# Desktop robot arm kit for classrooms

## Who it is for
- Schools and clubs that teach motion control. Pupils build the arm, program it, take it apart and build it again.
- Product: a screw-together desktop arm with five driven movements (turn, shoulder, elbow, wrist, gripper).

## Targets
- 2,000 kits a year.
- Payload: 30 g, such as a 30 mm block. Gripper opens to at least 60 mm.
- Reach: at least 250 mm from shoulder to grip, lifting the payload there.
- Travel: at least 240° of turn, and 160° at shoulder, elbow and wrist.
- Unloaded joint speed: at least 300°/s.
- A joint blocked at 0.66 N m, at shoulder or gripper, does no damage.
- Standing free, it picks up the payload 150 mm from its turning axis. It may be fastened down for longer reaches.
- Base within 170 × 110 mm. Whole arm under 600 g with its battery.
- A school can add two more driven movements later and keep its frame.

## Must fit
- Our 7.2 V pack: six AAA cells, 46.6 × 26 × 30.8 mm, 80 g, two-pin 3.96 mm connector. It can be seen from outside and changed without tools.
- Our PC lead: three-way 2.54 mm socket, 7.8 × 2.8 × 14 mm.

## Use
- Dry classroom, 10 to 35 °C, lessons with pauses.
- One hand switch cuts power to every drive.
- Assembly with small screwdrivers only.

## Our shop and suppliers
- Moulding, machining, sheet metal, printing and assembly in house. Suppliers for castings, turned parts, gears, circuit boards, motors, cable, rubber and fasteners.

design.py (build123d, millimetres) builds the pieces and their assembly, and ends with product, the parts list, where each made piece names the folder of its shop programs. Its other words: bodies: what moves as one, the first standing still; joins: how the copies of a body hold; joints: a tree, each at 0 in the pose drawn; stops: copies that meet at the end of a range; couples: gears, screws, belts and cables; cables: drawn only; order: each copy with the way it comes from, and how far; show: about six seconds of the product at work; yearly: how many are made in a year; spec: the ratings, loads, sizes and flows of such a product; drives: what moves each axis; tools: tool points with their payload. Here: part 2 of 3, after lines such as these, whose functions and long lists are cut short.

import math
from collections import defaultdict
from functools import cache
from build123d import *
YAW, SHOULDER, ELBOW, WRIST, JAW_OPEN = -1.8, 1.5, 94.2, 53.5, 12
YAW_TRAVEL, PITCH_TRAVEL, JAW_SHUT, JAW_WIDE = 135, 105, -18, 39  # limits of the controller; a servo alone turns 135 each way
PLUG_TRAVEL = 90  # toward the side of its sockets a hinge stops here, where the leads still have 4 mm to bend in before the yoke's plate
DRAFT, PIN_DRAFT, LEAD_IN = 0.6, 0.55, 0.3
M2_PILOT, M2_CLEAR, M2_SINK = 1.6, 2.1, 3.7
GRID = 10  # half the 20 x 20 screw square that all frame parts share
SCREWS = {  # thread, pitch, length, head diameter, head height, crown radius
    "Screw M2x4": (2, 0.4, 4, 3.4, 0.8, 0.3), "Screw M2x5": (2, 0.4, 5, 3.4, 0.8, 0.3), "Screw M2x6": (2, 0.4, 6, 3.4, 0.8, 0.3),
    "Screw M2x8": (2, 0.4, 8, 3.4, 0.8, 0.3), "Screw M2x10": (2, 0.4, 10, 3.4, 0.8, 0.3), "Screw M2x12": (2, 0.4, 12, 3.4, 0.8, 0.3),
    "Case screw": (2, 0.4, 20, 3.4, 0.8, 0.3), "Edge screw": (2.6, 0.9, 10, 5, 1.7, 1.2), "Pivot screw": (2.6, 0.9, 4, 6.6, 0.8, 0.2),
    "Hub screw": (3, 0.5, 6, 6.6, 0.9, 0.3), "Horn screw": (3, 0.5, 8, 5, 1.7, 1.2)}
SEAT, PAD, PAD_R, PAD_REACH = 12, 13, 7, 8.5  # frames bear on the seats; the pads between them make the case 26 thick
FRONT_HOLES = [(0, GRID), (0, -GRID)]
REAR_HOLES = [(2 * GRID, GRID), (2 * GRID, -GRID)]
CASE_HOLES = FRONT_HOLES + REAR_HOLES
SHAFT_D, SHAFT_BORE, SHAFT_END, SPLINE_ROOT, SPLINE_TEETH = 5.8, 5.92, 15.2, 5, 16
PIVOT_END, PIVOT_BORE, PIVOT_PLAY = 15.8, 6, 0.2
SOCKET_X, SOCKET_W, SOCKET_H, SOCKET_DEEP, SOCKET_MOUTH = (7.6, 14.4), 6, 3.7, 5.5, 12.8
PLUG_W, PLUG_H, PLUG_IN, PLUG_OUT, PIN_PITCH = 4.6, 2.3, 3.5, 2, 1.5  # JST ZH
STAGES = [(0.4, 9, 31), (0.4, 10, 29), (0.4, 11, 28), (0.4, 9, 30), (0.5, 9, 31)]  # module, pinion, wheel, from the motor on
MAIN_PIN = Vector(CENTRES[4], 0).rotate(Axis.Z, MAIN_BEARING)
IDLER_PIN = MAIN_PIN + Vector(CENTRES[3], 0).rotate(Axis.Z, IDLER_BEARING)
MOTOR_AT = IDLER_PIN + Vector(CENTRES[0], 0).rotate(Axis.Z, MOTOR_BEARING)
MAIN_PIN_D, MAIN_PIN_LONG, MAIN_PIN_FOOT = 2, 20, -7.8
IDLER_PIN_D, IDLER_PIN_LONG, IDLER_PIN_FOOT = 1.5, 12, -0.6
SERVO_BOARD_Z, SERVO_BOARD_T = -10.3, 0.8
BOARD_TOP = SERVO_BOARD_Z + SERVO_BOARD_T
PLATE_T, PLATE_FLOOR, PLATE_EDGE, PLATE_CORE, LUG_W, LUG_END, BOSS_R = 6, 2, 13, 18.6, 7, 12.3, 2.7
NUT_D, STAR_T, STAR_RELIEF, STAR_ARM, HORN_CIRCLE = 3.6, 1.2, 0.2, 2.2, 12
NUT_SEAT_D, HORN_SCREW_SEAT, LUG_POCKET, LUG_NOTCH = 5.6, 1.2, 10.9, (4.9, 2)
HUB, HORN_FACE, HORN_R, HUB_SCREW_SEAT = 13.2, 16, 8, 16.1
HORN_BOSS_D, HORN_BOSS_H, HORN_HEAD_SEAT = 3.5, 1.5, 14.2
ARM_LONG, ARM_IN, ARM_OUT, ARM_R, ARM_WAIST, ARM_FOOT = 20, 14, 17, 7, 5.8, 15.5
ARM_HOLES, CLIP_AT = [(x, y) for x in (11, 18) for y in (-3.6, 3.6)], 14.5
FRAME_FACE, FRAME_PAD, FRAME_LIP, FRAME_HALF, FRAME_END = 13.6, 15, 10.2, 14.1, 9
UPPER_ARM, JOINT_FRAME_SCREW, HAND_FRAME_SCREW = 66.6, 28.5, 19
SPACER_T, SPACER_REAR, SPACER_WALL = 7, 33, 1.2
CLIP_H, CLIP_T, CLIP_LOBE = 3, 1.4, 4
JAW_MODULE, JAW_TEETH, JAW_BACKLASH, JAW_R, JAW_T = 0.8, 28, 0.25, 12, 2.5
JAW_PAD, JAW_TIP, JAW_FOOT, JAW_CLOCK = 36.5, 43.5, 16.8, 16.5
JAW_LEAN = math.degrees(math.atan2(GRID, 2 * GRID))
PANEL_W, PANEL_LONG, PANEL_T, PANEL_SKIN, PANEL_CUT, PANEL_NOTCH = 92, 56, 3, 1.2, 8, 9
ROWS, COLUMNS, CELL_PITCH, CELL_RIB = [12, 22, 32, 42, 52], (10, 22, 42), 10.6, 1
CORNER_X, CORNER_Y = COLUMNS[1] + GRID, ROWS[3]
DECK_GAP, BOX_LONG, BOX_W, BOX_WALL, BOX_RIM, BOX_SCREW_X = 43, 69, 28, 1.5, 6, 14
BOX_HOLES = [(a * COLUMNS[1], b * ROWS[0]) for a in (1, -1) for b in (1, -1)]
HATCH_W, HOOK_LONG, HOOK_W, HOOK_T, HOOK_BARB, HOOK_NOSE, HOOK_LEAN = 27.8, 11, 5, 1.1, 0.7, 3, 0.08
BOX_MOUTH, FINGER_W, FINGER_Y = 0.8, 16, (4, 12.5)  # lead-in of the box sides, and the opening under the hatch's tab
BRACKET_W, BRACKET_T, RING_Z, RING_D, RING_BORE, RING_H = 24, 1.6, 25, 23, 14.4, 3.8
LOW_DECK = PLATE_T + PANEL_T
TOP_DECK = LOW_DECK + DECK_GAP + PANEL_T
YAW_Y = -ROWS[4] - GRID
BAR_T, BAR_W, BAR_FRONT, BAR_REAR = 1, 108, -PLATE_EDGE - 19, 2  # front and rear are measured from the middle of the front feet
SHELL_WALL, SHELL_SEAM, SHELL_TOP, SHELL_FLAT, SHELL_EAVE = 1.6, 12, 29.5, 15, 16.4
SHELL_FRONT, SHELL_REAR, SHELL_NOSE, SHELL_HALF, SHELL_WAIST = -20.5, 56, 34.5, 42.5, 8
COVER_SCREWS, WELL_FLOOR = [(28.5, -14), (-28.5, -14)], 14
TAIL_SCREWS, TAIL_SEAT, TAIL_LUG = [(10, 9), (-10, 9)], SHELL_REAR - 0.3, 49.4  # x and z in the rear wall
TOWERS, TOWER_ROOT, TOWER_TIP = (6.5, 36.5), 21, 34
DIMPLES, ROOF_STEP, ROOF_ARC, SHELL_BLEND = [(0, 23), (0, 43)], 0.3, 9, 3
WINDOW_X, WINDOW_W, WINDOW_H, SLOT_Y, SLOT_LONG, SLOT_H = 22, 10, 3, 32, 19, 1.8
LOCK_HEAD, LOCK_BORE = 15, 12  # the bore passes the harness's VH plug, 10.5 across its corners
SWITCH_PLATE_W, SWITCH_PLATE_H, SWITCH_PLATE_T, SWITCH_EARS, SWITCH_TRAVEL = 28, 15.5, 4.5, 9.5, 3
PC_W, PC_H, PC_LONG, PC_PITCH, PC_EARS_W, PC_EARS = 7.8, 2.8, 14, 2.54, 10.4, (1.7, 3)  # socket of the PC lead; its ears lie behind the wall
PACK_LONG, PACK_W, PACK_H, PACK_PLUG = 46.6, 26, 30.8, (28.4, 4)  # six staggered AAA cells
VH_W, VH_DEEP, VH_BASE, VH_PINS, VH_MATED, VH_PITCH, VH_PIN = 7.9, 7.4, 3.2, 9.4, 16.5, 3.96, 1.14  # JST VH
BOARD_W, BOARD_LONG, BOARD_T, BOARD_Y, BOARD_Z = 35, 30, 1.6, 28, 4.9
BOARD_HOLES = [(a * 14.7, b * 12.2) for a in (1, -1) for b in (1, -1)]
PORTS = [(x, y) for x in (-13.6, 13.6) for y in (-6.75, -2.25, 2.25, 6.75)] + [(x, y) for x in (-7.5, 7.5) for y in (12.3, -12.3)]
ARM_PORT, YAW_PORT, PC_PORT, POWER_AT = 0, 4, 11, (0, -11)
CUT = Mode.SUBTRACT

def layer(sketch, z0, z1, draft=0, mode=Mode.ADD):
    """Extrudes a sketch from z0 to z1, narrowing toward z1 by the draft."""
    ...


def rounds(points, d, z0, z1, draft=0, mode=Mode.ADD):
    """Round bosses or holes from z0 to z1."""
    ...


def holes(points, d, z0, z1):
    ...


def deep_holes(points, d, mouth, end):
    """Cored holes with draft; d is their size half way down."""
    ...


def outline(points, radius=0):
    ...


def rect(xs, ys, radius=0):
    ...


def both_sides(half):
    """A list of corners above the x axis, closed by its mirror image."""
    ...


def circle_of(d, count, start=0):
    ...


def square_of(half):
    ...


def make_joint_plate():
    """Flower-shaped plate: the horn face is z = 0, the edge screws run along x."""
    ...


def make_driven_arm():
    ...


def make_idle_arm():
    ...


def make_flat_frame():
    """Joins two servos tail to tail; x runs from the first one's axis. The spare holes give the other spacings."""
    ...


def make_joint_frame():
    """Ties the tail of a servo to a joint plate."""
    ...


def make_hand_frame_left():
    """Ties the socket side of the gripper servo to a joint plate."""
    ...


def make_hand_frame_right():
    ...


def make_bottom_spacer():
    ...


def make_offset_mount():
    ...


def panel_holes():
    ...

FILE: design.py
def panel_outline(inset):
    w, gap = PANEL_W / 2 - inset, 0.1 + inset
    with BuildSketch() as s:
        add(outline([(w - PANEL_CUT + 0.6 * inset, gap), (w, PANEL_CUT + 0.4 * inset), (w, PANEL_LONG - inset),
                     (-w, PANEL_LONG - inset), (-w, PANEL_CUT + 0.4 * inset), (PANEL_CUT - w - 0.6 * inset, gap)], 3 - inset))
        Circle(PANEL_NOTCH + inset, mode=CUT)
    return s.sketch


def make_body_panel():
    """The smooth face is z = 0; a honeycomb of ribs stiffens the other."""
    pitch = ROWS[1] - ROWS[0]
    h, r = (pitch - CELL_RIB) / 2, CELL_PITCH * 2 / 3 - CELL_RIB * 0.6
    cell = outline([(-r, 0), (-r / 2, h), (r / 2, h), (r, 0), (r / 2, -h), (-r / 2, -h)])
    with BuildSketch() as cells:
        with Locations(*[(i * CELL_PITCH, ROWS[0] + pitch * (j + i % 2 / 2)) for i in range(-4, 5) for j in range(-1, 5)]):
            add(cell)
        add(panel_outline(1.2), mode=Mode.INTERSECT)
        with Locations(*panel_holes()):
            Circle(2.9, mode=CUT)
    with BuildPart() as p:
        layer(panel_outline(0), 0, PANEL_T)
        fillet(p.edges().group_by(Axis.Z)[0], 0.6)
        layer(Sketch([f for f in cells.faces() if f.area > 8]), PANEL_SKIN, PANEL_T, mode=CUT)
        holes(panel_holes() + [(0, ROWS[3] + 4)], M2_CLEAR, 0, PANEL_T)
        holes(panel_holes(), M2_SINK, 0, 1)
    return p.part


def bar_screws():
    """The front pair of M2 holes on the horn circle of each front foot."""
    return [(a * CORNER_X + x, y) for a in (1, -1) for x, y in circle_of(HORN_CIRCLE, 4, 225)[:2]]


def make_front_bar():
    """Steel sheet, bent once: it lies on the front feet at z = 0, and its lip stands on the table."""
    x = BAR_W / 2
    with BuildSketch() as bend:
        add(rect((BAR_FRONT, 10), (-2 * PLATE_T, BAR_T), 2 * BAR_T))
        add(rect((BAR_FRONT + BAR_T, 20), (-3 * PLATE_T, 0), BAR_T), mode=CUT)
    with BuildPart() as p:
        extrude(Plane.YZ * bend.sketch, amount=BAR_W, both=True)
        layer(rect((-x, x), (BAR_FRONT - 5, BAR_REAR), 3), -PLATE_T, 2 * BAR_T, mode=Mode.INTERSECT)
        holes(bar_screws(), M2_CLEAR, 0, BAR_T)
        holes([(a * CORNER_X + b * GRID, -GRID) for a in (1, -1) for b in (1, -1)], M2_CLEAR, 0, BAR_T)  # for fastening the feet down
    return p.part


def make_box_plate():
    x, y, w = BOX_LONG / 2, BOX_W / 2, BOX_WALL
    with BuildPart() as p:
        layer(rect((-x, x), (-y, y), 1), BOX_RIM / 2, BOX_RIM, DRAFT)
        layer(rect((-x, x), (-y, y), 1), BOX_RIM / 2, 0, DRAFT)
        layer(rect((w - x, x - w), (w - y, y - w), 1), BOX_RIM, w, DRAFT, CUT)
        for a, b in BOX_HOLES:
            s = math.copysign(1, b)
            layer(rect((a - 2.2, a + 2.2), (b - s * 2.2, s * (y - 0.4)), 0.3), w, BOX_RIM, DRAFT)
            a = math.copysign(BOX_SCREW_X, a)
            layer(rect((a - 2.1, a + 2.1), (s * (y - 5.5), s * (y - 0.4)), 0.3), w, BOX_RIM, DRAFT)
        holes(BOX_HOLES, M2_PILOT, 0, BOX_RIM)
        holes([(0, 0)], LOCK_BORE, 0, BOX_RIM)
        with BuildSketch(Plane.XZ):
            with Locations((BOX_SCREW_X, BOX_RIM / 2), (-BOX_SCREW_X, BOX_RIM / 2)):
                Circle(M2_PILOT / 2)
        extrude(amount=y, both=True, mode=CUT)
    return p.part


def make_box_side():
    """The inner face is z = 0; y is up."""
    x, y, w = BOX_LONG / 2 + BOX_WALL, DECK_GAP / 2 - 0.1, BOX_WALL
    with BuildPart() as p:
        with BuildSketch(Plane.XZ) as section:
            add(rect((-x, x), (0, w + 1)))
            chamfer(section.vertices().group_by(Axis.Y)[0], BOX_MOUTH)  # lead-in for the hatch's hooks
            fillet(section.vertices().group_by(Axis.Y)[-1], 1.2)
        extrude(amount=y, both=True)
        layer(rect((-x, x), (-y, y), 1), 0, w + 1, mode=Mode.INTERSECT)
        for xs in ((w - x, -19), (-17.8, 17.8), (19, x - w)):
            layer(rect(xs, (w - y, y - w), 1.5), w, w + 1, mode=CUT)
        for s in (1, -1):
            catch = BOX_LONG / 2 - HOOK_LONG + HOOK_NOSE
            layer(rect((s * (catch - 4), s * catch), (-HOOK_W / 2 - 0.5, HOOK_W / 2 + 0.5)), 0, w, mode=CUT)
        layer(rect((-5, 5), (-3, 3), 2.9), 0, w, mode=CUT)
        screws = [(a * BOX_SCREW_X, b * (DECK_GAP - BOX_RIM) / 2) for a in (1, -1) for b in (1, -1)]
        holes(screws, M2_CLEAR, 0, w + 1)
        holes(screws, M2_SINK, w, w + 1)
    return p.part


def make_box_hatch():
    """The inner face is z = 0; y is up. Two hooks snap into the windows of the box sides; their 45 degree backs let go
    at about 15 N, when a fingertip pulls behind the tab."""
    x, y, w = HATCH_W / 2, DECK_GAP / 2 - 0.3, BOX_WALL
    tip, catch = BOX_W / 2 + HOOK_BARB, HOOK_NOSE - HOOK_LONG
    ramp = tip - x - HOOK_LEAN
    hook = [(x - HOOK_T, 0), (x - HOOK_T + 2 * HOOK_LEAN, -HOOK_LONG), (x - HOOK_T / 2, -HOOK_LONG), (tip, catch - ramp - 0.3), (tip, catch - ramp), (x + HOOK_LEAN, catch), (x, 0)]
    with BuildPart() as p:
        for s in (1, -1):
            extrude(Plane.XZ * outline([(s * a, b) for a, b in hook]), amount=HOOK_W, both=True)
        layer(rect((-BOX_W, BOX_W), (-HOOK_W / 2, HOOK_W / 2)), 0, -HOOK_LONG, DRAFT, Mode.INTERSECT)
        layer(rect((-x, x), (-y, y), 1), 0, w)
        layer(rect((1.5 - x, x - 1.5), (BOX_RIM - y, y - 1.5), 2), w, w + 1, 30)
        layer(rect((-FINGER_W / 2, FINGER_W / 2), (FINGER_Y[0], y - 3), 1), 0, w + 1, mode=CUT)
        layer(rect((1.4 - FINGER_W / 2, FINGER_W / 2 - 1.4), (FINGER_Y[1], y - 2), 0.8), 0, w + 1)  # the tab hangs 3 mm below the box plate
    return p.part


def lock_head(play):
    h = LOCK_HEAD / 2 + play
    return Rot(0, 0, 45) * rect((-h, h), (-h, h), 1.5)


def make_lock_ring():
    """Centres the controller case on the round hole between two panels."""
    with BuildPart() as p:
        rounds([(0, 0)], 2 * PANEL_NOTCH - 0.2, -PANEL_T, 0)
        layer(lock_head(0), 0, SHELL_WALL)
        holes([(0, 0)], LOCK_BORE, -PANEL_T, SHELL_WALL)
    return p.part


def shell_outline(inset=0):
    front, rear, nose, half = SHELL_FRONT + inset, SHELL_REAR - inset, SHELL_NOSE - inset, SHELL_HALF - inset
    with BuildSketch() as s:
        with BuildLine():
            Line((0, front), (nose, front))
            ThreePointArc((nose, front), (nose + 1.2, -4 + inset / 2), (half, SHELL_WAIST + inset / 2))
            Polyline((half, SHELL_WAIST + inset / 2), (half, rear), (0, rear))
            mirror(about=Plane.YZ)
        make_face()
        fillet(s.vertices().filter_by(lambda v: abs(v.X) > 1), 3 - min(inset, 2))
    return s.sketch


@cache
def cover_form(inset):
    """The vaulted cover as a solid; with an inset, the room under it."""
    top, half, front, rear = SHELL_TOP - inset, SHELL_HALF + 0.1 - inset, SHELL_FRONT - 0.1, SHELL_REAR + 0.1
    with BuildPart() as p:
        layer(shell_outline(inset), SHELL_SEAM, top + 1, 1)
        with BuildSketch(Plane.XZ) as across:
            with BuildLine():
                Line((0, top), (SHELL_FLAT, top))
                TangentArc((SHELL_FLAT, top), (half, SHELL_EAVE), tangent=(1, 0))
                Polyline((half, SHELL_EAVE), (half, 0), (0, 0))
                mirror(about=Plane.YZ)
            make_face()
            fillet(across.vertices().group_by(Axis.Y)[1], 2 * SHELL_BLEND)
        extrude(amount=2 * SHELL_REAR, both=True, mode=Mode.INTERSECT)
        with BuildSketch(Plane.YZ) as along:
            with BuildLine():
                TangentArc((-2, top + 0.1), (front, top - 4), tangent=(-1, 0))
                TangentArc((46, top + 0.1), (rear, top - 1.7), tangent=(1, 0))
                Line((-2, top + 0.1), (46, top + 0.1))
                Polyline((front, top - 4), (front, 0), (rear, 0), (rear, top - 1.7))
            make_face()
            if not inset:
                fillet(along.vertices().filter_by_position(Axis.Y, 1, top), SHELL_BLEND)
        extrude(amount=2 * SHELL_HALF, both=True, mode=Mode.INTERSECT)
    return p.part


@cache
def base_form(inset):
    """The tray as a solid; with an inset, the room in it."""
    with BuildPart() as p:
        layer(shell_outline(inset), SHELL_SEAM, inset - 1, 1)
        side = [(29, inset), (SHELL_HALF + 1, inset + 4.5), (SHELL_HALF + 1, SHELL_TOP)]
        extrude(Plane.XZ * outline(side + [(-x, z) for x, z in reversed(side)]), amount=2 * SHELL_REAR, both=True, mode=Mode.INTERSECT)
    return p.part


@cache
def rim_notches(side):
    """The opening for the switch plate in the cover (1) or the tray (-1); the tray has the windows for leads and PC socket too."""
    x, h = SWITCH_PLATE_W / 2 + 0.25, SWITCH_PLATE_H / 2 + 0.1
    with BuildPart() as p:
        layer(rect((-x, x), (SHELL_FRONT - 3, SHELL_FRONT + SHELL_WALL + 0.5)), SHELL_SEAM, SHELL_SEAM + side * h, DRAFT)
        for s in (1, -1) if side < 0 else ():
            layer(rect((s * (WINDOW_X - WINDOW_W / 2), s * (WINDOW_X + WINDOW_W / 2)), (SHELL_FRONT - 3, SHELL_FRONT + 3)), SHELL_SEAM, SHELL_SEAM - WINDOW_H, 15)
            layer(rect((s * (SHELL_HALF - 3), s * (SHELL_HALF + 3)), (SLOT_Y - SLOT_LONG / 2, SLOT_Y + SLOT_LONG / 2)), SHELL_SEAM, SHELL_SEAM - SLOT_H, 5)
    return p.part


def tail_holes(d, start):
    """Holes for the two screws in the rear wall, from y = start outward."""
    with Locations(*[Pos(x, start + 5, z) * Rot(90, 0, 0) for x, z in TAIL_SCREWS]):
        Cylinder(d / 2, 10, mode=CUT)


def make_case_base():
    outer, room, notches, w = base_form(0), base_form(SHELL_WALL), rim_notches(-1), SHELL_WALL
    posts = [(x, y + BOARD_Y) for x, y in BOARD_HOLES]
    with BuildPart() as p:
        add(outer)
        add(room, mode=CUT)
        rounds(posts, 4.6, w - 0.5, BOARD_Z, 1)
        rounds(COVER_SCREWS, 4.8, w - 0.5, SHELL_SEAM, DRAFT)
        for s in (1, -1):
            behind = SHELL_FRONT + SWITCH_PLATE_T - 1.3
            layer(rect((s * 13, s * 15.5), (behind, behind + 1.6)), w - 0.5, SHELL_SEAM - 2, DRAFT)  # hold the switch plate's flange
        ears = SHELL_FRONT + PC_EARS[1] + 0.1
        layer(rect((15, COVER_SCREWS[0][0]), (ears, ears + 1.6)), w - 0.5, SHELL_SEAM, DRAFT)  # saddle behind the ears of the PC socket
        layer(rect((WINDOW_X - PC_W / 2 - 0.25, WINDOW_X + PC_W / 2 + 0.25), (ears - 1, ears + 2.6)), SHELL_SEAM, SHELL_SEAM - WINDOW_H, 3, CUT)
        add(notches, mode=CUT)
        layer(lock_head(0.15), 0, w, mode=CUT)
        holes(BOX_HOLES, M2_CLEAR, 0, w)
        tail_holes(M2_CLEAR, TAIL_LUG)
        tail_holes(M2_SINK + 0.3, TAIL_SEAT)
        holes(posts, M2_PILOT, 0, BOARD_Z)
        deep_holes(COVER_SCREWS, M2_PILOT, SHELL_SEAM, SHELL_SEAM - 8)
    return p.part


def tower(side, y, inset):
    half = [(TOWER_ROOT + inset, 11 - 1.8 * inset), (TOWER_TIP + 2.4 - 3.6 * inset, 2.2 - 0.4 * inset)]
    return Pos(0, y) * outline([(side * a, b) for a, b in both_sides(half)], 1.8 - 0.6 * inset)


@cache
def cover_room():
    vault = cover_form(SHELL_WALL)
    with BuildPart() as p:
        add(vault)
        for s in (1, -1):
            for y in TOWERS:
                layer(tower(s, y, SHELL_WALL), SHELL_EAVE + 3, SHELL_TOP - SHELL_WALL + 0.05, 1)
    return p.part


def make_case_cover():
    outer, room, notches = cover_form(0), cover_room(), rim_notches(1)
    with BuildPart() as sleeves:
        rounds(COVER_SCREWS, 9.6, SHELL_TOP, SHELL_SEAM, 4)
        for x, _ in TAIL_SCREWS:  # posts against the rear wall
            layer(rect((x - 2.5, x + 2.5), (TAIL_LUG - 0.3, SHELL_REAR + 3), 0.6), SHELL_TOP, SHELL_SEAM, DRAFT)
        add(cover_form(SHELL_WALL / 2), mode=Mode.INTERSECT)
    with BuildPart() as p:
        add(outer)
        for s in (1, -1):
            for y in TOWERS:  # pads for an accessory plate
                layer(tower(s, y, 0), SHELL_EAVE + 3, SHELL_TOP + 0.05, 1)
        add(room, mode=CUT)
        add(sleeves.part)
        add(notches, mode=CUT)
        rounds(COVER_SCREWS, 7, SHELL_TOP, WELL_FLOOR, 4, CUT)
        holes(COVER_SCREWS, M2_CLEAR, SHELL_SEAM, WELL_FLOOR)
        for x, z in TAIL_SCREWS:  # lugs that reach down inside the tray
            layer(rect((x - 2.2, x + 2.2), (TAIL_LUG, SHELL_REAR - SHELL_WALL - 0.04), 0.5), SHELL_SEAM, z - 2.4, 1)
        tail_holes(M2_PILOT, TAIL_LUG)
        roof = [(s * x, y) for s in (1, -1) for x, y in [*[(GRID, y + 4) for _, y in DIMPLES], *[(24, t + d) for t in TOWERS for d in (-6.5, 6.5)]]]
        holes(roof + DIMPLES, 1.8, SHELL_SEAM, SHELL_TOP + 1)
        holes([(s * TOWER_TIP, y) for s in (1, -1) for y in TOWERS], M2_PILOT, SHELL_TOP - 6, SHELL_TOP + 1)
        holes(DIMPLES, 8, SHELL_TOP - 2 * ROOF_STEP, SHELL_TOP + 1)
        holes(DIMPLES[:1], 2 * ROOF_ARC, SHELL_TOP - ROOF_STEP, SHELL_TOP + 1)  # a shallow field runs from the front to an arc round the first dimple
        layer(rect((-SHELL_FLAT + 1, SHELL_FLAT - 1), (SHELL_FRONT, DIMPLES[0][1]), 2), SHELL_TOP - ROOF_STEP, SHELL_TOP + 1, mode=CUT)
    return p.part


def make_switch_plate():
    """The back is z = 0; y is up."""
    x, y, t = SWITCH_PLATE_W / 2, SWITCH_PLATE_H / 2, SWITCH_PLATE_T
    with BuildPart() as p:
        layer(rect((-x, x), (-y, y), 1.5), 0, t, DRAFT)
        layer(rect((-x - 2, x + 2), (1 - y, y - 1), 0.5), 0, 1.2)
        layer(rect((1.5 - x, x - 1.5), (1.5 - y, y - 1.5), 1), t, t - 1, mode=CUT)
        layer(rect((-6.5, 6.5), (-4.5, 4.5), 1), t - 1, 1.5, mode=CUT)
        layer(rect((-3.3, 3.3), (-1.8, 1.8), 0.3), 0, t, mode=CUT)
        holes([(SWITCH_EARS, 0), (-SWITCH_EARS, 0)], M2_PILOT, 0, t)
    return p.part


def make_switch():
    with BuildPart() as p:
        layer(rect((-11.5, 11.5), (-3.5, 3.5), 1), -0.6, 0)
        layer(rect((-7.5, 7.5), (-3.5, 3.5)), -7, -0.6)
        for x in (-4.5, 0, 4.5):
            layer(rect((x - 0.25, x + 0.25), (-1, 1)), -10, -7)
        layer(rect((-3 - SWITCH_TRAVEL / 2, 3 + SWITCH_TRAVEL / 2), (-2.05, 2.05)), -3.05, -0.6, mode=CUT)
        layer(rect((-1.6 - SWITCH_TRAVEL / 2, 1.6 + SWITCH_TRAVEL / 2), (-1.6, 1.6)), -0.6, 0, mode=CUT)
        holes([(SWITCH_EARS, 0), (-SWITCH_EARS, 0)], M2_CLEAR, -1, 0)
    return p.part


def make_switch_slider():
    with BuildPart() as p:
        layer(rect((-3, 3), (-2, 2)), -3, -0.65)
        layer(rect((-1.5, 1.5), (-1.5, 1.5), 0.3), -0.65, SWITCH_PLATE_T)
    return p.part


def make_pc_socket():
    """Three-way socket for 0.64 square pins, at the end of the PC lead; the mouth is at z = 0, and a rib-way in one corner keys the plug."""
    with BuildPart() as p:
        layer(rect((-PC_W / 2, PC_W / 2), (-PC_H / 2, PC_H / 2)), -PC_LONG, 0)
        layer(rect((-PC_EARS_W / 2, PC_EARS_W / 2), (-PC_H / 2, PC_H / 2)), -PC_EARS[0], -PC_EARS[1])
        for k in (-1, 0, 1):
            layer(Pos(k * PC_PITCH, 0) * rect((-0.5, 0.5), (-0.5, 0.5)), -7, 0, mode=CUT)
        layer(rect((PC_W / 2 - 0.6, PC_W), (PC_H / 2 - 0.6, PC_H)), -1.5, 0, mode=CUT)
    return p.part


def make_battery_pack():
    """Shrink-wrapped cells."""
    x, z = PACK_PLUG
    header = Pos(x, 0, z) * Rot(0, 0, 90) * make_power_header()
    with BuildPart() as p:
        extrude(Plane.YZ * rect((-PACK_W / 2, PACK_W / 2), (0, PACK_H), 2), amount=PACK_LONG / 2, both=True)
        layer(rect((PACK_LONG / 2, x), (-3, 3)), z, z + VH_BASE)
        add(header)
    return p.part


def make_controller_board():
    with BuildPart() as p:
        layer(rect((-BOARD_W / 2, BOARD_W / 2), (-BOARD_LONG / 2, BOARD_LONG / 2), 1.5), 0, BOARD_T)
        holes(BOARD_HOLES, 2.2, 0, BOARD_T)
        holes([(POWER_AT[0] + s * VH_PITCH / 2, POWER_AT[1]) for s in (1, -1)], 1.7, 0, BOARD_T)
    return p.part


def make_power_header():
    """Two pins at 3.96 mm (JST VH), with the wall that keys the plug."""
    with BuildPart() as p:
        layer(rect((-VH_W / 2, VH_W / 2), (-VH_DEEP / 2, VH_DEEP / 2 + 1.1)), 0, VH_BASE)
        layer(rect((-3, 3), (VH_DEEP / 2 + 0.1, VH_DEEP / 2 + 1.1)), VH_BASE, VH_PINS)
        for s in (1, -1):
            layer(Pos(s * VH_PITCH / 2, 0) * rect((-VH_PIN / 2, VH_PIN / 2), (-VH_PIN / 2, VH_PIN / 2)), VH_BASE, VH_PINS)
    return p.part


def make_power_plug():
    with BuildPart() as p:
        layer(rect((-VH_W / 2, VH_W / 2), (-VH_DEEP / 2, VH_DEEP / 2), 0.4), VH_BASE, VH_MATED)
        for s in (1, -1):
            layer(Pos(s * VH_PITCH / 2, 0) * rect((-VH_PIN / 2, VH_PIN / 2), (0.02 - VH_PIN / 2, VH_PIN / 2 - 0.02)), VH_BASE, VH_PINS + 0.5, mode=CUT)
    return p.part


def make_screw(kind):
    d, _, length, head, high, crown = SCREWS[kind]
    with BuildPart() as p:
        rounds([(0, 0)], head, 0, high)
        fillet(p.edges().group_by(Axis.Z)[-1], crown)
        rounds([(0, 0)], d, -length, 0)
        for turn in (0, 90):  # cross recess
            extrude(Rot(0, 0, turn) * Plane.XZ.location * outline([(-0.55 * d, high + 0.1), (0, high - 0.55 * d), (0.55 * d, high + 0.1)]), amount=0.11 * d, both=True, mode=CUT)
    return p.part


# ======== Where everything goes
def frame(origin, x, z):
    return Plane(origin=origin, x_dir=x, z_dir=z).location


def point(place, *xyz):
    return [round(v, 4) for v in (place * Pos(*xyz)).position]


def way(place, *xyz):
    return [round(v, 6) for v in ((place * Pos(*xyz)).position - place.position).normalized()]


X, Y, Z = Vector(1, 0, 0), Vector(0, 1, 0), Vector(0, 0, 1)
O, OVER, UP, DOWN = Vector(), Rot(180, 0, 0), (0, 0, 1), (0, 0, -1)
YOKE, TAIL = ARM_LONG + PLATE_T, JOINT_FRAME_SCREW + PLATE_T / 2  # from an axis to the horn face of its plate

YAW_SERVO = frame((0, YAW_Y, TOP_DECK + SPACER_T + SEAT), Y, Z)
TURRET = Pos(YAW_SERVO.position) * Rot(0, 0, YAW) * Pos(0, 0, HORN_FACE)
UPPER = TURRET * Pos(0, 0, YOKE) * Rot(SHOULDER, 0, 0)
FORE = UPPER * Pos(0, 0, UPPER_ARM) * Rot(ELBOW, 0, 0)
FOREARM = 3 * YOKE + TAIL
HAND = FORE * Pos(0, 0, FOREARM) * Rot(WRIST, 0, 0)
SHOULDER_SERVO = UPPER * frame(O, Z, X)
ELBOW_SERVO = UPPER * frame((0, 0, UPPER_ARM), -Z, X)
FORE_DUMMY = FORE * frame((0, 0, YOKE + TAIL), -Z, Y)
WRIST_SERVO = HAND * frame(O, Z, -X)
ROLL_AT = TAIL + SPACER_T + SEAT
ROLL_DUMMY = HAND * frame((0, 0, ROLL_AT), -Y, Z)
GRIP_AT = ROLL_AT + HORN_FACE + HAND_FRAME_SCREW + PLATE_T / 2
GRIP_SERVO = HAND * frame((0, 0, GRIP_AT), Y, -X)
LOWER_JAW = HAND * Pos(0, 0, GRIP_AT) * Rot(JAW_LEAN + JAW_OPEN, 0, 0)
UPPER_JAW = HAND * Pos(0, 2 * GRID, GRIP_AT + GRID) * Rot(JAW_LEAN - JAW_OPEN, 0, 0)
GRIP_POINT = HAND * Pos(0, GRID, GRIP_AT + GRID / 2) * Rot(JAW_LEAN, 0, 0) * Pos(0, 0, JAW_PAD)
SHOULDER_YOKE = TURRET * frame((0, 0, YOKE), -Z, X)
ELBOW_YOKE = FORE * frame(O, Z, X)
DUMMY_YOKE = FORE_DUMMY * Rot(0, 0, 180)
WRIST_YOKE = FORE * frame((0, 0, FOREARM), -Z, -X)
SHELL = Pos(0, 0, TOP_DECK)
BOARD = SHELL * Pos(0, BOARD_Y, BOARD_Z)
# The sockets' keys face the front, which puts signal, supply and ground on the same contacts of a plug as in the servos
PORT_PLACES = [BOARD * Pos(x, y, BOARD_T + SOCKET_DEEP) * Rot(0, 0, 180) for x, y in PORTS]
SWITCH = SHELL * frame((0, SHELL_FRONT + SWITCH_PLATE_T - 1.4, SHELL_SEAM), X, -Y)
PC_SOCKET = SHELL * frame((WINDOW_X, SHELL_FRONT, SHELL_SEAM - WINDOW_H + PC_H / 2), X, -Y)
PACK = Pos(0, 0, LOW_DECK + BOX_RIM)
PACK_LEAD = PACK * Pos(PACK_PLUG[0], 0, PACK_PLUG[1]) * Rot(0, 0, 90)

PLACES, BODIES, JOINS, JOINTS, COUPLES, DRIVES, SOCKETS = defaultdict(list), defaultdict(list), [], [], [], [], []
BODIES["base"] = []


class Steps(list):
    """A run of assembly steps; each call also gives its copies a place and a body."""

    def __init__(self, body):
        super().__init__()
        self.body = body

    def copy(self, piece, place, body=None):
        PLACES[piece].append(place)
        BODIES[body or self.body].append(name := f"{piece}-{len(PLACES[piece])}")
        return name

    def put(self, names, source, travel=25):
        self.append({"put": names, "from": list(source), "travel": travel} if self else {"put": names})

    def fit(self, piece, place, source=UP, body=None, travel=25):
        self.put([name := self.copy(piece, place, body)], way(place, *source), travel)
        return name

    def screw(self, kind, place, points, z, body=None):
        self.put([self.copy(kind, place * Pos(*tuple(p)[:2], z), body) for p in points], way(place, *UP), SCREWS[kind][2] + 4)

    def take(self, name, group, source, travel=40):
        self.append({"group": name, "steps": list(group)})
        self.put(["@" + name], source, travel)


def meshed(angle, teeth_a, teeth_b, a, b):
    """The angle of the gear at b that meshes with the gear at a, which stands at angle."""
    line = math.degrees(math.atan2(b.Y - a.Y, b.X - a.X))
    return line + 180 + 180 / teeth_b - (angle - line) * teeth_a / teeth_b


def socket_place(servo, number):
    return servo * frame((SOCKET_X[number], SOCKET_MOUTH, BOARD_TOP + SOCKET_H / 2), -X, Y)


def plug_in(steps, socket, place, body=None):
    JOINS.append([steps.fit("Lead plug", place, body=body, travel=20), socket, "press"])


def servo(joint, place, body, hub, hub_body, sense, off_middle, open_holes, sockets=(0, 1)):
    """One servo. hub: the horn or arm on its output; sense: how the output turns in the case for one degree of the joint.
    off_middle: the joint's angle from mid-range. The hub takes the spline tooth that centres the potentiometer there."""
    x, tooth = way(place.inverse() * hub, 1, 0, 0), 360 / SPLINE_TEETH
    turn, axis = math.degrees(math.atan2(x[1], x[0])), way(place, *UP)
    turn += tooth * round((180 + sense * off_middle - turn) / tooth)
    angles, spots = [turn], [O, MAIN_PIN, IDLER_PIN, MAIN_PIN, IDLER_PIN, MOTOR_AT]
    for k, (_, small, large) in enumerate(reversed(STAGES)):
        angles.append(meshed(angles[-1], large, small, spots[k], spots[k + 1]))
    train = [place * Pos(at) * Rot(0, 0, a) for at, a in zip(spots, angles)]
    wheels = ["Third gear", "Second gear", "First gear", "Input gear"]
    shafts = [f"{joint} {n.lower()}" for n in (*wheels, "rotor")]
    s, driver, card, lid = (Steps(body) for _ in range(4))
    motor = [driver.copy("Motor", place * Pos(MOTOR_AT)), driver.copy("Motor rotor", train[-1], shafts[-1])]
    driver.put(motor, axis)
    drive = driver.fit("Motor pinion", train[-1], body=shafts[-1])
    board = card.fit("Servo board", place * Pos(0, 0, SERVO_BOARD_Z))
    ports = [card.fit("Servo socket", socket_place(place, k), (0, 1, 0)) for k in (0, 1)]
    middle = s.fit("Servo middle", place)
    s.take(f"{joint} motor", driver, way(place, *DOWN))
    pot = [s.copy("Potentiometer", place), s.copy("Potentiometer shaft", train[0], hub_body)]
    s.put(pot, way(place, *DOWN))
    s.take(f"{joint} board", card, way(place, *DOWN))
    bottom = s.fit("Servo bottom", place, DOWN)
    pins = [s.fit("Main pin", place * Pos(MAIN_PIN.X, MAIN_PIN.Y, MAIN_PIN_FOOT)), s.fit("Idler pin", place * Pos(IDLER_PIN.X, IDLER_PIN.Y, IDLER_PIN_FOOT))]
    gears = [s.fit("Output gear", train[0], body=hub_body), *[s.fit(n, at, body=shaft) for n, at, shaft in zip(wheels, train[1:], shafts)], drive]
    JOINS.append([lid.fit("Servo top", place), lid.fit("Output bush", place, DOWN), "press"])
    s.take(f"{joint} top", lid, axis)
    JOINS.extend([part, board, "solder"] for part in (*ports, pot[0], motor[0]))
    JOINS.extend([part, middle, "press"] for part in (motor[0], pot[0], bottom, *pins))
    JOINS.extend([[drive, motor[1], "press"], [gears[0], pot[1], "press"]])
    if open_holes:
        s.screw("Case screw", place * OVER, [(a, -b) for a, b in open_holes], SEAT)
    SOCKETS.extend((ports[k], socket_place(place, k), body) for k in sockets)
    for k, (_, small, large) in enumerate(reversed(STAGES)):
        JOINTS.append({"name": shafts[k], "type": "hinge", "on": body, "moves": shafts[k], "at": point(train[k + 1], 0, 0, 6), "axis": axis})
        COUPLES.append({"follows": shafts[k], "drive": shafts[k - 1] if k else joint, "ratio": -large / small * (1 if k else sense), "between": [gears[k + 1], gears[k]]})
    # Peak is the stall torque at 7.4 V: the limit of 1 A, 3 mN m x 292, and 95 % a stage.
    DRIVES.append({"joint": joint, "by": motor, "rated": 0.33, "peak": 0.66, "speed": 375, "brake": False})
    return s


def dummy(place, body):
    s = Steps(body)
    s.fit("Dummy lower", place)
    s.fit("Dummy upper", place)
    return s


def nut_plate(place, body):
    s = Steps(body)
    pair = [s.fit("Joint plate", place), s.fit("Nut insert", place)]
    JOINS.extend([*pair, kind] for kind in ("press", "snap"))
    return s


def crossed_plates(place, body):
    """Two plates with their horn faces together and their edge screws at right angles; the nuts are in the one at place."""
    s = nut_plate(place, body)
    other = place * OVER * Rot(0, 0, 90)
    s.fit("Joint plate", other)
    s.screw("Screw M2x8", other, square_of(GRID), PLATE_FLOOR)
    return s


def horn_plate(hub, body):
    """A joint plate screwed to a splined horn."""
    place = hub * Pos(0, 0, HORN_FACE)
    s = nut_plate(place, body)
    s.fit("Plate horn", hub, DOWN)
    s.screw("Screw M2x6", hub * OVER, circle_of(HORN_CIRCLE, 4, 45), -HORN_HEAD_SEAT)
    return s


def plate_across(place, reach):
    """The plate whose horn face lies at reach along x of a servo, with its back toward the servo."""
    return place * frame((reach, 0, 0), Z, -X)


def base_group():
    s, low = Steps("base"), Pos(0, 0, LOW_DECK)
    s.fit("Box plate", low)
    for turn in (0, 180):
        s.fit("Body panel", Pos(0, 0, PLATE_T) * Rot(0, 0, turn), DOWN)
    under = Pos(0, 0, PLATE_T + 1) * OVER
    s.screw("Screw M2x8", under, BOX_HOLES, 0)
    sides = [frame((0, b * BOX_W / 2, LOW_DECK + DECK_GAP / 2), -b * X, b * Y) for b in (-1, 1)]
    side_names = [s.fit("Box side", side) for side in sides]
    for side in sides:
        s.screw("Screw M2x6", side, [(a * BOX_SCREW_X, (BOX_RIM - DECK_GAP) / 2) for a in (1, -1)], BOX_WALL)
    corners = [(a, b) for b in (-1, 1) for a in (1, -1)]
    for k, (a, b) in enumerate(corners):
        s.take(f"lower corner {k + 1}", nut_plate(low * Pos(a * CORNER_X, b * CORNER_Y), "base"), UP)
        s.screw("Screw M2x8", Pos(a * CORNER_X, b * ROWS[2]) * under, [(-GRID, 0), (GRID, 0)], 0)
        foot = Pos(a * CORNER_X, b * (ROWS[4] + GRID), PLATE_T) * OVER * Rot(0, 0, 90)
        s.fit("Joint plate", foot)
        s.screw("Screw M2x12", foot, [(b * GRID, -GRID), (b * GRID, GRID)], PLATE_FLOOR)
    bar = Pos(0, -ROWS[4] - GRID, PLATE_T)
    s.fit("Front bar", bar)
    s.screw("Screw M2x6", bar, bar_screws(), BAR_T)
    s.take("upper deck", upper_deck(corners), UP, 60)
    for side in sides:
        s.screw("Screw M2x6", side, [(a * BOX_SCREW_X, (DECK_GAP - BOX_RIM) / 2) for a in (1, -1)], BOX_WALL)
    for a, b in corners:
        place = low * frame((a * CORNER_X, b * CORNER_Y, PLATE_T / 2), Z, a * X)
        s.fit("Corner bracket", place)
        s.screw("Edge screw", place, [(0, 0), (DECK_GAP - PLATE_T, 0)], PLATE_EDGE + BRACKET_T)
    # The harness's second plug is let down through the lock ring into the empty box, and waits at the hatch for the pack
    pack, plug = s.fit("Battery pack", PACK, (1, 0, 0), travel=70), s.copy("Power plug", PACK_LEAD)
    s.append({"put": [plug], "path": [[0, 0, 7], [20, 0, 0]]})
    JOINS.append([pack, plug, "press"])
    s.fit("Case cover", SHELL)
    s.screw("Screw M2x8", SHELL, COVER_SCREWS, WELL_FLOOR)
    s.screw("Screw M2x6", SHELL * frame(O, X, Y), [(x, -z) for x, z in TAIL_SCREWS], TAIL_SEAT)
    for a in (1, -1):
        hatch = s.fit("Box hatch", frame((a * BOX_LONG / 2, 0, LOW_DECK + DECK_GAP / 2), a * Y, a * X))
        JOINS.extend([hatch, side, "snap"] for side in side_names)
    return s


def upper_deck(corners):
    s, under = Steps("base"), Pos(0, 0, TOP_DECK - PANEL_T) * OVER
    s.fit("Box plate", under)
    for turn in (0, 180):
        s.fit("Body panel", SHELL * OVER * Rot(0, 0, turn), DOWN)
    for k, (a, b) in enumerate(corners):
        s.take(f"upper corner {k + 1}", nut_plate(Pos(a * CORNER_X, b * CORNER_Y) * under, "base"), DOWN)
        s.screw("Screw M2x8", SHELL * Pos(a * CORNER_X, b * CORNER_Y), square_of(GRID), -1)
    s.fit("Lock ring", SHELL)
    s.fit("Case base", SHELL)
    s.screw("Screw M2x10", SHELL, BOX_HOLES, SHELL_WALL)
    board = Steps("base")
    pcb = board.fit("Controller board", BOARD)
    ports = [board.copy("Lead socket", place) for place in PORT_PLACES]
    board.put(ports, UP)
    power = BOARD * Pos(*POWER_AT, BOARD_T)
    header = board.fit("Power header", power)
    JOINS.extend([part, pcb, "solder"] for part in (*ports, header))
    s.take("controller", board, UP)
    s.screw("Screw M2x6", BOARD, BOARD_HOLES, BOARD_T)
    for k in (ARM_PORT, YAW_PORT, PC_PORT):
        plug_in(s, ports[k], PORT_PLACES[k])
    JOINS.append([s.fit("Power plug", power, travel=10), header, "press"])
    switch = Steps("base")
    switch.fit("Switch plate", SWITCH)
    switch.put([switch.copy("Power switch", SWITCH), switch.copy("Switch slider", SWITCH * Pos(SWITCH_TRAVEL / 2, 0, 0), "slider")], Y)
    switch.screw("Screw M2x4", SWITCH * OVER, [(SWITCH_EARS, 0), (-SWITCH_EARS, 0)], 0.6)
    s.take("switch", switch, UP)
    s.fit("PC socket", PC_SOCKET, (0, 1, 0))
    yaw = servo("yaw", YAW_SERVO, "base", TURRET, "turret", 1, YAW, [], (1,))
    seated(yaw, "Bottom spacer", YAW_SERVO)
    s.take("yaw servo", yaw, UP)
    s.screw("Screw M2x8", under, [(a * GRID, y) for a in (1, -1) for y in (ROWS[2], ROWS[4])], 0)
    return s


def seated(steps, cradle_name, place):
    """A case that is carried from one side: a cradle under it and a supporter on top."""
    steps.fit(cradle_name, place, DOWN)
    steps.screw("Case screw", place * OVER, CASE_HOLES, FRAME_FACE)
    steps.fit("Supporter", place)
    steps.screw("Screw M2x6", place, REAR_HOLES, FRAME_FACE)


def upper_arm_group():
    s = Steps("upper arm")
    s.fit("Flat frame", SHOULDER_SERVO)
    s.take("shoulder servo", servo("shoulder", SHOULDER_SERVO, "upper arm", SHOULDER_YOKE, "turret", -1, SHOULDER, FRONT_HOLES), way(SHOULDER_SERVO, *DOWN))
    s.take("elbow servo", servo("elbow", ELBOW_SERVO, "upper arm", ELBOW_YOKE, "forearm", 1, ELBOW, FRONT_HOLES), way(ELBOW_SERVO, *DOWN))
    used = REAR_HOLES + [(UPPER_ARM - x, y) for x, y in REAR_HOLES]
    s.screw("Screw M2x6", SHOULDER_SERVO, used, FRAME_FACE)
    s.fit("Flat frame", SHOULDER_SERVO * OVER)
    s.screw("Case screw", SHOULDER_SERVO * OVER, used, FRAME_FACE)
    return s


def framed(steps, name, place, plates, pieces, holes_at, screw_at):
    """Two frames tie a case to a plate: short screws on the output side, the long case screws on the other."""
    steps.fit(pieces[0], place)
    steps.screw("Screw M2x6", place, holes_at, FRAME_FACE)
    steps.take(name, plates, way(place, *DOWN))
    steps.fit(pieces[1], place * OVER)
    steps.screw("Case screw", place * OVER, [(x, -y) for x, y in holes_at], FRAME_FACE)
    steps.screw("Edge screw", place, [screw_at], FRAME_PAD)
    steps.screw("Edge screw", place * OVER, [(screw_at[0], -screw_at[1])], FRAME_PAD)

def yoked(steps, name, yoke, group, arm_body, case_body, on_case):
    """A hinge: the driven arm goes on first, then the next link, then the idle arm. on_case: the case is there already."""
    foot = [(YOKE - PLATE_T / 2, 0)]
    steps.fit("Driven arm", yoke, body=arm_body)
    first, second = ("Hub screw", yoke, [(0, 0)], HUB_SCREW_SEAT, arm_body), ("Edge screw", yoke, foot, ARM_FOOT, arm_body)
    steps.screw(*(first if on_case else second))
    steps.take(name, group, way(yoke, *DOWN), 60)
    steps.screw(*(second if on_case else first))
    steps.fit("Idle arm", yoke * OVER, body=arm_body)
    steps.screw("Edge screw", yoke * OVER, foot, ARM_FOOT, arm_body)
    steps.screw("Pivot screw", yoke * OVER, [(0, 0)], PIVOT_END, case_body)


def forearm_group():
    s = dummy(FORE_DUMMY, "forearm")
    s.screw("Case screw", FORE_DUMMY * OVER, FRONT_HOLES, SEAT)
    framed(s, "elbow plates", FORE_DUMMY, crossed_plates(plate_across(FORE_DUMMY, TAIL), "forearm"), ["Joint frame"] * 2, REAR_HOLES, (JOINT_FRAME_SCREW, 0))
    yoked(s, "wrist plates", DUMMY_YOKE, crossed_plates(plate_across(WRIST_YOKE, YOKE), "forearm"), "forearm", "forearm", True)
    return s


def hand_group():
    roll = dummy(ROLL_DUMMY, "hand")
    seated(roll, "Offset mount", ROLL_DUMMY)
    heel = plate_across(WRIST_SERVO, TAIL)
    roll.fit("Joint plate", heel)
    roll.screw("Screw M2x8", heel, square_of(GRID), PLATE_FLOOR)
    hub = ROLL_DUMMY * Rot(0, 0, 90)
    roll.take("hand plate", horn_plate(hub, "hand"), way(hub, *UP))
    roll.screw("Horn screw", hub, [(0, 0)], HORN_FACE + HORN_SCREW_SEAT)
    s = servo("wrist", WRIST_SERVO, "hand", WRIST_YOKE, "forearm", 1, WRIST, FRONT_HOLES)
    framed(s, "roll dummy", WRIST_SERVO, roll, ["Joint frame"] * 2, REAR_HOLES, (JOINT_FRAME_SCREW, 0))
    sides = [FRONT_HOLES[0], REAR_HOLES[0]]
    s.fit("Hand frame left", GRIP_SERVO)
    s.screw("Edge screw", GRIP_SERVO, [(0, HAND_FRAME_SCREW)], FRAME_PAD)
    grip = servo("gripper", GRIP_SERVO, "hand", horn_of(LOWER_JAW, -1, 1), "lower jaw", -1, JAW_OPEN - (JAW_SHUT + JAW_WIDE) / 2, [FRONT_HOLES[1]], (1,))
    plug_in(grip, *SOCKETS.pop())  # the hand plate will stand over this plug
    for side, kind in ((GRIP_SERVO, "Screw M2x6"), (GRIP_SERVO * OVER * Pos(0, 2 * GRID, 0), "Case screw")):
        grip.fit("Jaw pivot", side * Pos(*REAR_HOLES[1]))
        grip.screw(kind, side, [REAR_HOLES[1]], FRAME_FACE)
    s.take("gripper servo", grip, way(GRIP_SERVO, *DOWN))
    s.screw("Screw M2x6", GRIP_SERVO, sides, FRAME_FACE)
    s.fit("Hand frame right", GRIP_SERVO * OVER)
    s.screw("Case screw", GRIP_SERVO * OVER, [(x, -y) for x, y in sides], FRAME_FACE)
    s.screw("Edge screw", GRIP_SERVO * OVER, [(0, -HAND_FRAME_SCREW)], FRAME_PAD)
    jaw(s, "lower jaw", LOWER_JAW, 1)
    jaw(s, "upper jaw", UPPER_JAW, -1)
    return s


def horn_of(jaw_place, side, outward):
    """The horn under a jaw's plate on that side of the hand; outward is 1 on the lower jaw."""
    hand = side * outward
    return jaw_place * frame(O, Z, side * X) * Rot(0, 0, hand * JAW_CLOCK + (0 if outward > 0 else 45))


def jaw(s, body, place, outward):
    for side in (-1, 1):
        hand, driven = side * outward, side < 0 < outward
        plate, horn = place * frame(O, Z, side * X), horn_of(place, side, outward)
        s.fit("Splined horn" if driven else "Free horn", horn, body=body)
        if driven:
            s.screw("Hub screw", horn, [(0, 0)], HORN_FACE, body)
        elif outward > 0:
            s.screw("Pivot screw", horn, [(0, 0)], PIVOT_END)
        s.fit("Jaw plate A" if hand > 0 else "Jaw plate B", plate, body=body)
        s.screw("Screw M2x5", horn, circle_of(HORN_CIRCLE, 4, 45), HORN_FACE + JAW_T, body)
        if side < 0:
            s.take(f"{body} pad", nut_plate(place * frame((0, -outward * JAW_R, JAW_PAD), X, outward * Y), body), way(plate, *DOWN))
        s.screw("Edge screw", plate, [(JAW_PAD, hand * (JAW_R - PLATE_T / 2))], JAW_FOOT, body)


def named(*pieces):
    return [(f"{piece}-{k}", place) for piece in pieces for k, place in enumerate(PLACES[piece], 1)]


def hinge(name, on, moves, place, axis, low, high):
    JOINTS.append({"name": name, "type": "hinge", "on": on, "moves": moves, "at": point(place, 0, 0, 0), "axis": way(place, *axis), "range": [low, high]})


hinge("yaw", "base", "turret", TURRET, Z, -YAW_TRAVEL - YAW, YAW_TRAVEL - YAW)
hinge("shoulder", "turret", "upper arm", UPPER, X, -PITCH_TRAVEL - SHOULDER, PLUG_TRAVEL - SHOULDER)
hinge("elbow", "upper arm", "forearm", FORE, X, -PLUG_TRAVEL - ELBOW, PITCH_TRAVEL - ELBOW)
hinge("wrist", "forearm", "hand", HAND, X, -PLUG_TRAVEL - WRIST, PITCH_TRAVEL - WRIST)
hinge("gripper", "hand", "lower jaw", LOWER_JAW, X, JAW_SHUT - JAW_OPEN, JAW_WIDE - JAW_OPEN)
hinge("second jaw", "hand", "upper jaw", UPPER_JAW, X, JAW_OPEN - JAW_WIDE, JAW_OPEN - JAW_SHUT)
JOINTS.append({"name": "switch", "type": "slide", "on": "base", "moves": "slider", "at": point(SWITCH, 0, 0, 0), "axis": [1, 0, 0],
               "range": [-SWITCH_TRAVEL, 0], "holds_by": ["Switch slider-1", "Power switch-1"]})
COUPLES.append({"follows": "second jaw", "drive": "gripper", "ratio": -1, "between": ["Jaw plate A-2", "Jaw plate B-1"]})

ORDER = base_group()
ORDER.take("turret plate", horn_plate(TURRET * Pos(0, 0, -HORN_FACE), "turret"), UP)
ORDER.screw("Horn screw", TURRET, [(0, 0)], HORN_SCREW_SEAT, "turret")
yoked(ORDER, "upper arm", SHOULDER_YOKE, upper_arm_group(), "turret", "upper arm", False)
yoked(ORDER, "forearm", ELBOW_YOKE, forearm_group(), "forearm", "upper arm", True)
yoked(ORDER, "hand", WRIST_YOKE, hand_group(), "forearm", "hand", False)
JOINS.extend([shaft, hub, "press"] for shaft, at in named("Output gear", "Dummy upper")
             for hub, place in named("Driven arm", "Plate horn", "Splined horn") if (at.position - place.position).length < 0.1)
for socket in SOCKETS:
    plug_in(ORDER, *socket)
CLIPS = [DUMMY_YOKE * Pos(CLIP_AT, 0, ARM_OUT), WRIST_YOKE * OVER * Pos(CLIP_AT, 0, ARM_OUT)]
for clip in CLIPS:
    ORDER.fit("Cable clip", clip, body="forearm")
    ORDER.screw("Screw M2x6", clip, [(0, 0)], CLIP_H, "forearm")


# Supply: one rail of 6 to 7.4 V from the NiMH pack (7.2 V, with its own resettable fuse), which is taken out to be charged. The switch harness
# carries it through 10 A plugs and the 6 A slide switch, which is the only stop and cuts every drive, to the controller's 3 A resettable fuse
# and its reverse-polarity transistor. The lead of a 6 V 2 A mains adapter comes in under a hatch's tab and takes the same plug instead.
# The controller feeds each of its two buses through an electronic fuse that holds the current to 1.8 A, so no 2 A plug or lead ever carries more:
#   bus A: shoulder, and from socket to socket elbow, wrist, gripper; 0.65 + 0.45 + 0.15 + 0.4 A lifting the payload at full reach
#   bus B: yaw; 1 A stalled
# Each servo board makes its own 5 V, reads its potentiometer, and drives its motor through a bridge of 12 A transistors and a shunt. The
# microcontroller's comparator chops the current at 1 A (the gripper's at 0.4 A: 3.7 N a pad, 1 W); a thermistor at the motor's can
# takes that limit down from 70 C, so a joint that is blocked, or held out level with the payload, gives way before its motor overheats.
# Motor and potentiometer are soldered to the board. The PC lead ends in the socket in the case's front. There are no brakes, fans or other sensors.
WIRE_D, WIRE_PITCH, POWER_D = 1, 1.05, 1.3  # the servo leads are 160, 300, 100, 300 and 200 long, the PC lead 100; their spare length is not drawn


def wire(stations, d, finish):
    """stations: body, point, and the direction there, or None where the wire just runs on."""
    spots = [Vector(p) for _, p, _ in stations]
    ways = [Vector(given) if given else (spots[k + 1] - spots[k]).normalized() + (spots[k] - spots[k - 1]).normalized() for k, (_, _, given) in enumerate(stations)]
    return {"d": d, "finish": finish, "through": [[body, [round(v, 2) for v in p], [round(v, 3) for v in w.normalized()]] for (body, _, _), p, w in zip(stations, spots, ways)]}


def lead(start, runs, end):
    """A flat three-wire servo lead, wired straight through: each wire has the same contact in both plugs (1 signal, 2 supply, 3 ground).
    start, end: body and socket. runs: body, frame, and points, each with the way in which the wires lie side by side."""
    inner = [(body, Vector(point(place, *p)), Vector(way(place, *across))) for body, place, points in runs for p, across in points]
    side = math.copysign(1, Vector(way(start[1], 1, 0, 0)).dot(inner[0][2]))

    def stations(k):
        def mouth(body, socket, sense):
            return body, point(socket, side * k * WIRE_PITCH, 0, PLUG_OUT), way(socket, 0, 0, sense)
        return [mouth(*start, 1), *[(body, p + across * k * WIRE_PITCH, None) for body, p, across in inner], mouth(*end, -1)]
    return [wire(stations(k), WIRE_D, "black rubber") for k in (-1, 0, 1)]


def power_wire(finish, start, points, end):
    return wire([("base", point(start[0], *start[1]), way(start[0], *start[2])), *[("base", p, None) for p in points],
                 ("base", point(end[0], *end[1]), way(end[0], *end[2]))], POWER_D, finish)


def port(number):
    return "base", PORT_PLACES[number]


WORLD, POWER_PLUG = Pos(0, 0, 0), BOARD * Pos(*POWER_AT, BOARD_T)
CABLES = [
    *lead(port(YAW_PORT),
          [("base", WORLD, [((13, 17.5, 75.5), X), ((9, 8, 77), (1, -0.6, 0)), ((-8, 0, 76.5), (0.6, -1, 0)), ((-18.5, -7.5, 69.5), (1, -0.3, 0)), ((-20.2, -15, 65.8), X), ((-20.2, -21, 65.6), X),
                            ((-20.3, -32, 65.8), X), ((-20, -43, 66.2), (1, 0.4, 0))])],
          ("base", socket_place(YAW_SERVO, 1))),
    *lead(port(ARM_PORT),
          [("base", WORLD, [((-15, 15, 75), X), ((-21, 2, 70), X), ((-23.8, -12, 65.7), X), ((-23.8, -21, 65.6), X), ((-24.5, -35, 62), X), ((-24, -52, 57), X), ((-22.5, -62, 55), X), ((-21, -68, 62), (1, 0.3, 0)),
                            ((-19, -68, 76), (0.5, 1, 0))]),
           ("turret", TURRET, [((-20.5, -2, 6), Y), ((-20.5, -3, 17), (0, 1, 0.3))]),
           ("upper arm", UPPER, [((-21, -11, 3), (0, 0.5, 1)), ((-20.5, -16, 9), (0, 0.2, 1)), ((-15.5, -17.6, 10), Z), ((-10.5, -17.7, 8.4), Z)])],
          ("upper arm", socket_place(SHOULDER_SERVO, 0))),
    *lead(("upper arm", socket_place(SHOULDER_SERVO, 1)),
          [("upper arm", UPPER, [((-8, -18, 18.3), (0.7, 0.6, 0.4)), ((-7, -16, 30), X), ((0, -7, 37), X), ((0, 7, 37), X), ((-6, 15.5, 40), X), ((-8, 18, 48.3), (0.7, -0.6, -0.4))])],
          ("upper arm", socket_place(ELBOW_SERVO, 1))),
    *lead(("upper arm", socket_place(ELBOW_SERVO, 0)),
          [("upper arm", UPPER, [((-10.5, 17.7, 58.2), -Z), ((-15.5, 17.4, 56.6), -Z), ((-19.5, 14, 58), -Z), ((-19, 6, 66), -Z)]),
           ("forearm", FORE, [((-18.6, 4, 14), -Y), ((-17.5, 8, 32), (0.4, -1, 0.4)), ((-15.5, 14.5, 45), (1, -0.6, 0)), ((-9.5, 17.2, 55), X), ((-3.7, 17.8, 66), X), ((-3.7, 17.8, 77), X),
                              ((2, 18.3, 82), (0.4, 0, -1)), ((11.5, 16.8, 83), -Z), ((16.8, 8.5, 83), -Z), ((18.2, 0, 85), (0, -0.5, -1)), ((17.8, -3.7, 91), -Y), ((17.8, -3.7, 100), -Y)]),
           ("hand", HAND, [((18.6, 3, 1), Z), ((19.3, 13, 8), Z), ((15.5, 17.3, 10), Z), ((10.5, 17.7, 8.4), Z)])],
          ("hand", socket_place(WRIST_SERVO, 0))),
    *lead(("hand", socket_place(WRIST_SERVO, 1)),
          [("hand", HAND, [((6.5, 20, 20), (0.7, -0.6, 0.4)), ((-2, 19, 33), (1, 0, 0.6)), ((-10, 15.5, 43), (0.7, 0.3, 0.7)), ((-15.5, 4, 51), (0, 0.5, 1)), ((-16, -15, 58), Z),
                           ((-10, -26, 62), (-0.5, -0.7, 0.5)), ((7, -27.5, 63), (0.3, -0.8, -0.5)), ((16, -18.5, 62), -Z), ((16, -3, 60), -Z), ((15.5, 9, 59), -Z),
                           ((12, 17, 61), (0, 0.6, -1)), ((8.5, 16.5, 68), Y)])],
          ("hand", socket_place(GRIP_SERVO, 1))),
    *[wire([("base", point(port(PC_PORT)[1], -k * WIRE_PITCH, 0, PLUG_OUT), UP), ("base", (9.5 + 1.2 * k, 11.5, 73.3), None), ("base", (17 + 2 * k, 3, 68.5), None),
            ("base", point(PC_SOCKET, k * PC_PITCH, 0, -PC_LONG), (0, -1, 0))], WIRE_D, "black rubber") for k in (-1, 0, 1)],
    power_wire("black rubber", (PACK_LEAD, (-VH_PITCH / 2, 0, VH_MATED), UP), [(27, -2, 43), (19, -2, 48.3), (6, -1.5, 48.3), (0, -0.5, 53), (-2, 2.5, 62), (-3, 6, 74), (-2.4, 12, 82)],
               (POWER_PLUG, (-VH_PITCH / 2, 0, VH_MATED), DOWN)),
    power_wire("red rubber", (PACK_LEAD, (VH_PITCH / 2, 0, VH_MATED), UP), [(27, 2, 43), (19, 2, 48.3), (8, 2, 48.3), (2.5, 2.5, 53), (1, 2, 62)], (SWITCH, (0, 0, -10), UP)),
    power_wire("red rubber", (SWITCH, (4.5, 0, -10), DOWN), [(4.5, 1, 70), (3.5, 7, 79), (2.3, 13, 82)], (POWER_PLUG, (VH_PITCH / 2, 0, VH_MATED), DOWN))]

BLACK, GREY, WHITE, STEEL = "#1d1d20 plastic", "#a9adb3 plastic", "#f4f4f4 plastic", "nickel steel"
MOULDED = {
    ("PA6-GF30", BLACK): ["Joint plate", "Driven arm", "Idle arm", "Flat frame", "Joint frame", "Hand frame left", "Hand frame right", "Bottom spacer",
                          "Offset mount", "Supporter", "Plate horn", "Splined horn", "Free horn", "Jaw plate A", "Jaw plate B", "Corner bracket", "Dummy upper",
                          "Dummy lower", "Servo top", "Servo middle", "Servo bottom", "Third gear", "First gear"],
    ("acetal (POM)", GREY): ["Nut insert", "Cable clip"],
    ("acetal (POM)", BLACK): ["Jaw pivot"],
    ("acetal (POM)", WHITE): ["Input gear", "Output bush"],
    ("PBT-GF30", WHITE): ["Second gear"],
    ("PBT-GF30", BLACK): ["Output gear"],
    ("ABS", WHITE): ["Body panel", "Case base", "Case cover"],
    ("ABS", BLACK): ["Switch plate"],
    ("PC", "clear"): ["Box plate", "Box side", "Box hatch", "Lock ring"]}
MOTOR = "brushed DC motor N20 with knurled shaft, 7.4 V, 18200 rpm, stall 3.3 mN m at 1.1 A"
POT, SLIDE_SWITCH = "servo potentiometer 5 k, 9 mm, 320 deg, flat shaft", "slide switch SPDT 6 A 30 V DC with ears"
SCREW_NAMES = {"Edge screw": "pan-head", "Horn screw": "pan-head", "Pivot screw": "flat wide-head", "Hub screw": "flat wide-head"}


def folder(piece):
    return piece.lower().replace(" ", "_")


PIECES = {piece: {"folder": folder(piece), "material": material, "finish": finish} for (material, finish), names in MOULDED.items() for piece in names}
PIECES |= {piece: {"folder": folder(piece), "material": "FR4", "finish": "green plastic"} for piece in ("Servo board", "Controller board")}
PIECES["Motor pinion"] = {"folder": "motor_pinion", "material": "brass C360", "finish": "brass"}
PIECES["Front bar"] = {"folder": "front_bar", "material": "steel", "finish": "zinc steel"}
PIECES |= {kind: {"bought": f"cross-recess {SCREW_NAMES.get(kind, 'low-head')} thread-forming screw {d} x {length}", "material": "steel", "finish": STEEL,
                  "threads": [{"male": True, "d": d, "pitch": -pitch, "from": [0, 0, 0], "to": [0, 0, -length]}]} for kind, (d, pitch, length, *_) in SCREWS.items()}
PIECES |= {
    "Motor": {"bought": MOTOR, "material": "steel", "finish": "zinc steel", "grams": 5.5},
    "Motor rotor": {"bought": MOTOR, "material": "steel", "finish": "copper", "grams": 2.6},
    "Potentiometer": {"bought": POT, "material": "plastic", "finish": "black plastic", "grams": 0.9},
    "Potentiometer shaft": {"bought": POT, "material": "plastic", "finish": "blue plastic", "grams": 0.1},
    "Main pin": {"bought": f"hardened and ground steel pin {MAIN_PIN_D} x {MAIN_PIN_LONG}", "material": "steel", "finish": "steel"},
    "Idler pin": {"bought": f"hardened and ground steel pin {IDLER_PIN_D} x {IDLER_PIN_LONG}", "material": "steel", "finish": "steel"},
    "Lead socket": {"bought": "JST B3B-ZR socket, upright, 3 pins at 1.5 mm, 2 A", "material": "plastic", "finish": "#f1ede2 plastic", "grams": 0.2},
    "Servo socket": {"bought": "JST S3B-ZR socket, side entry, through-hole, 3 pins at 1.5 mm, 2 A", "material": "plastic", "finish": "#f1ede2 plastic", "grams": 0.2},
    "Lead plug": {"bought": "JST ZHR-3 plug of a servo lead", "material": "plastic", "finish": WHITE, "grams": 0.1},
    "Power header": {"bought": "JST VH header, 2 pins at 3.96 mm, 10 A", "material": "plastic", "finish": WHITE, "grams": 0.5},
    "Power plug": {"bought": "JST VHR-2N plug of the switch harness, 10 A", "material": "plastic", "finish": WHITE, "grams": 0.6},
    "Power switch": {"bought": SLIDE_SWITCH, "material": "steel", "finish": "zinc steel", "grams": 2.5},
    "Switch slider": {"bought": SLIDE_SWITCH, "material": "plastic", "finish": "black plastic", "grams": 0.2},
    "PC socket": {"bought": "3-way socket at 2.54 mm with panel ears, of the PC adapter lead", "material": "plastic", "finish": "#3a221c plastic", "grams": 0.4},
    "Battery pack": {"bought": "NiMH battery pack, 6 AAA cells, 7.2 V 800 mAh, with resettable fuse", "material": "steel", "finish": WHITE, "grams": 80}}


def copies(piece, shape):
    return [place * shape for place in PLACES[piece]]


if __name__ == "__main__":
    assembly = Compound(children=[
        *copies("Joint plate", make_joint_plate()),  # Joint plate
        *copies("Driven arm", make_driven_arm()),  # Driven arm
        *copies("Idle arm", make_idle_arm()),  # Idle arm
        *copies("Flat frame", make_flat_frame()),  # Flat frame
        *copies("Joint frame", make_joint_frame()),  # Joint frame
        *copies("Hand frame left", make_hand_frame_left()),  # Hand frame left
        *copies("Hand frame right", make_hand_frame_right()),  # Hand frame right
        *copies("Bottom spacer", make_bottom_spacer()),  # Bottom spacer
        *copies("Offset mount", make_offset_mount()),  # Offset mount
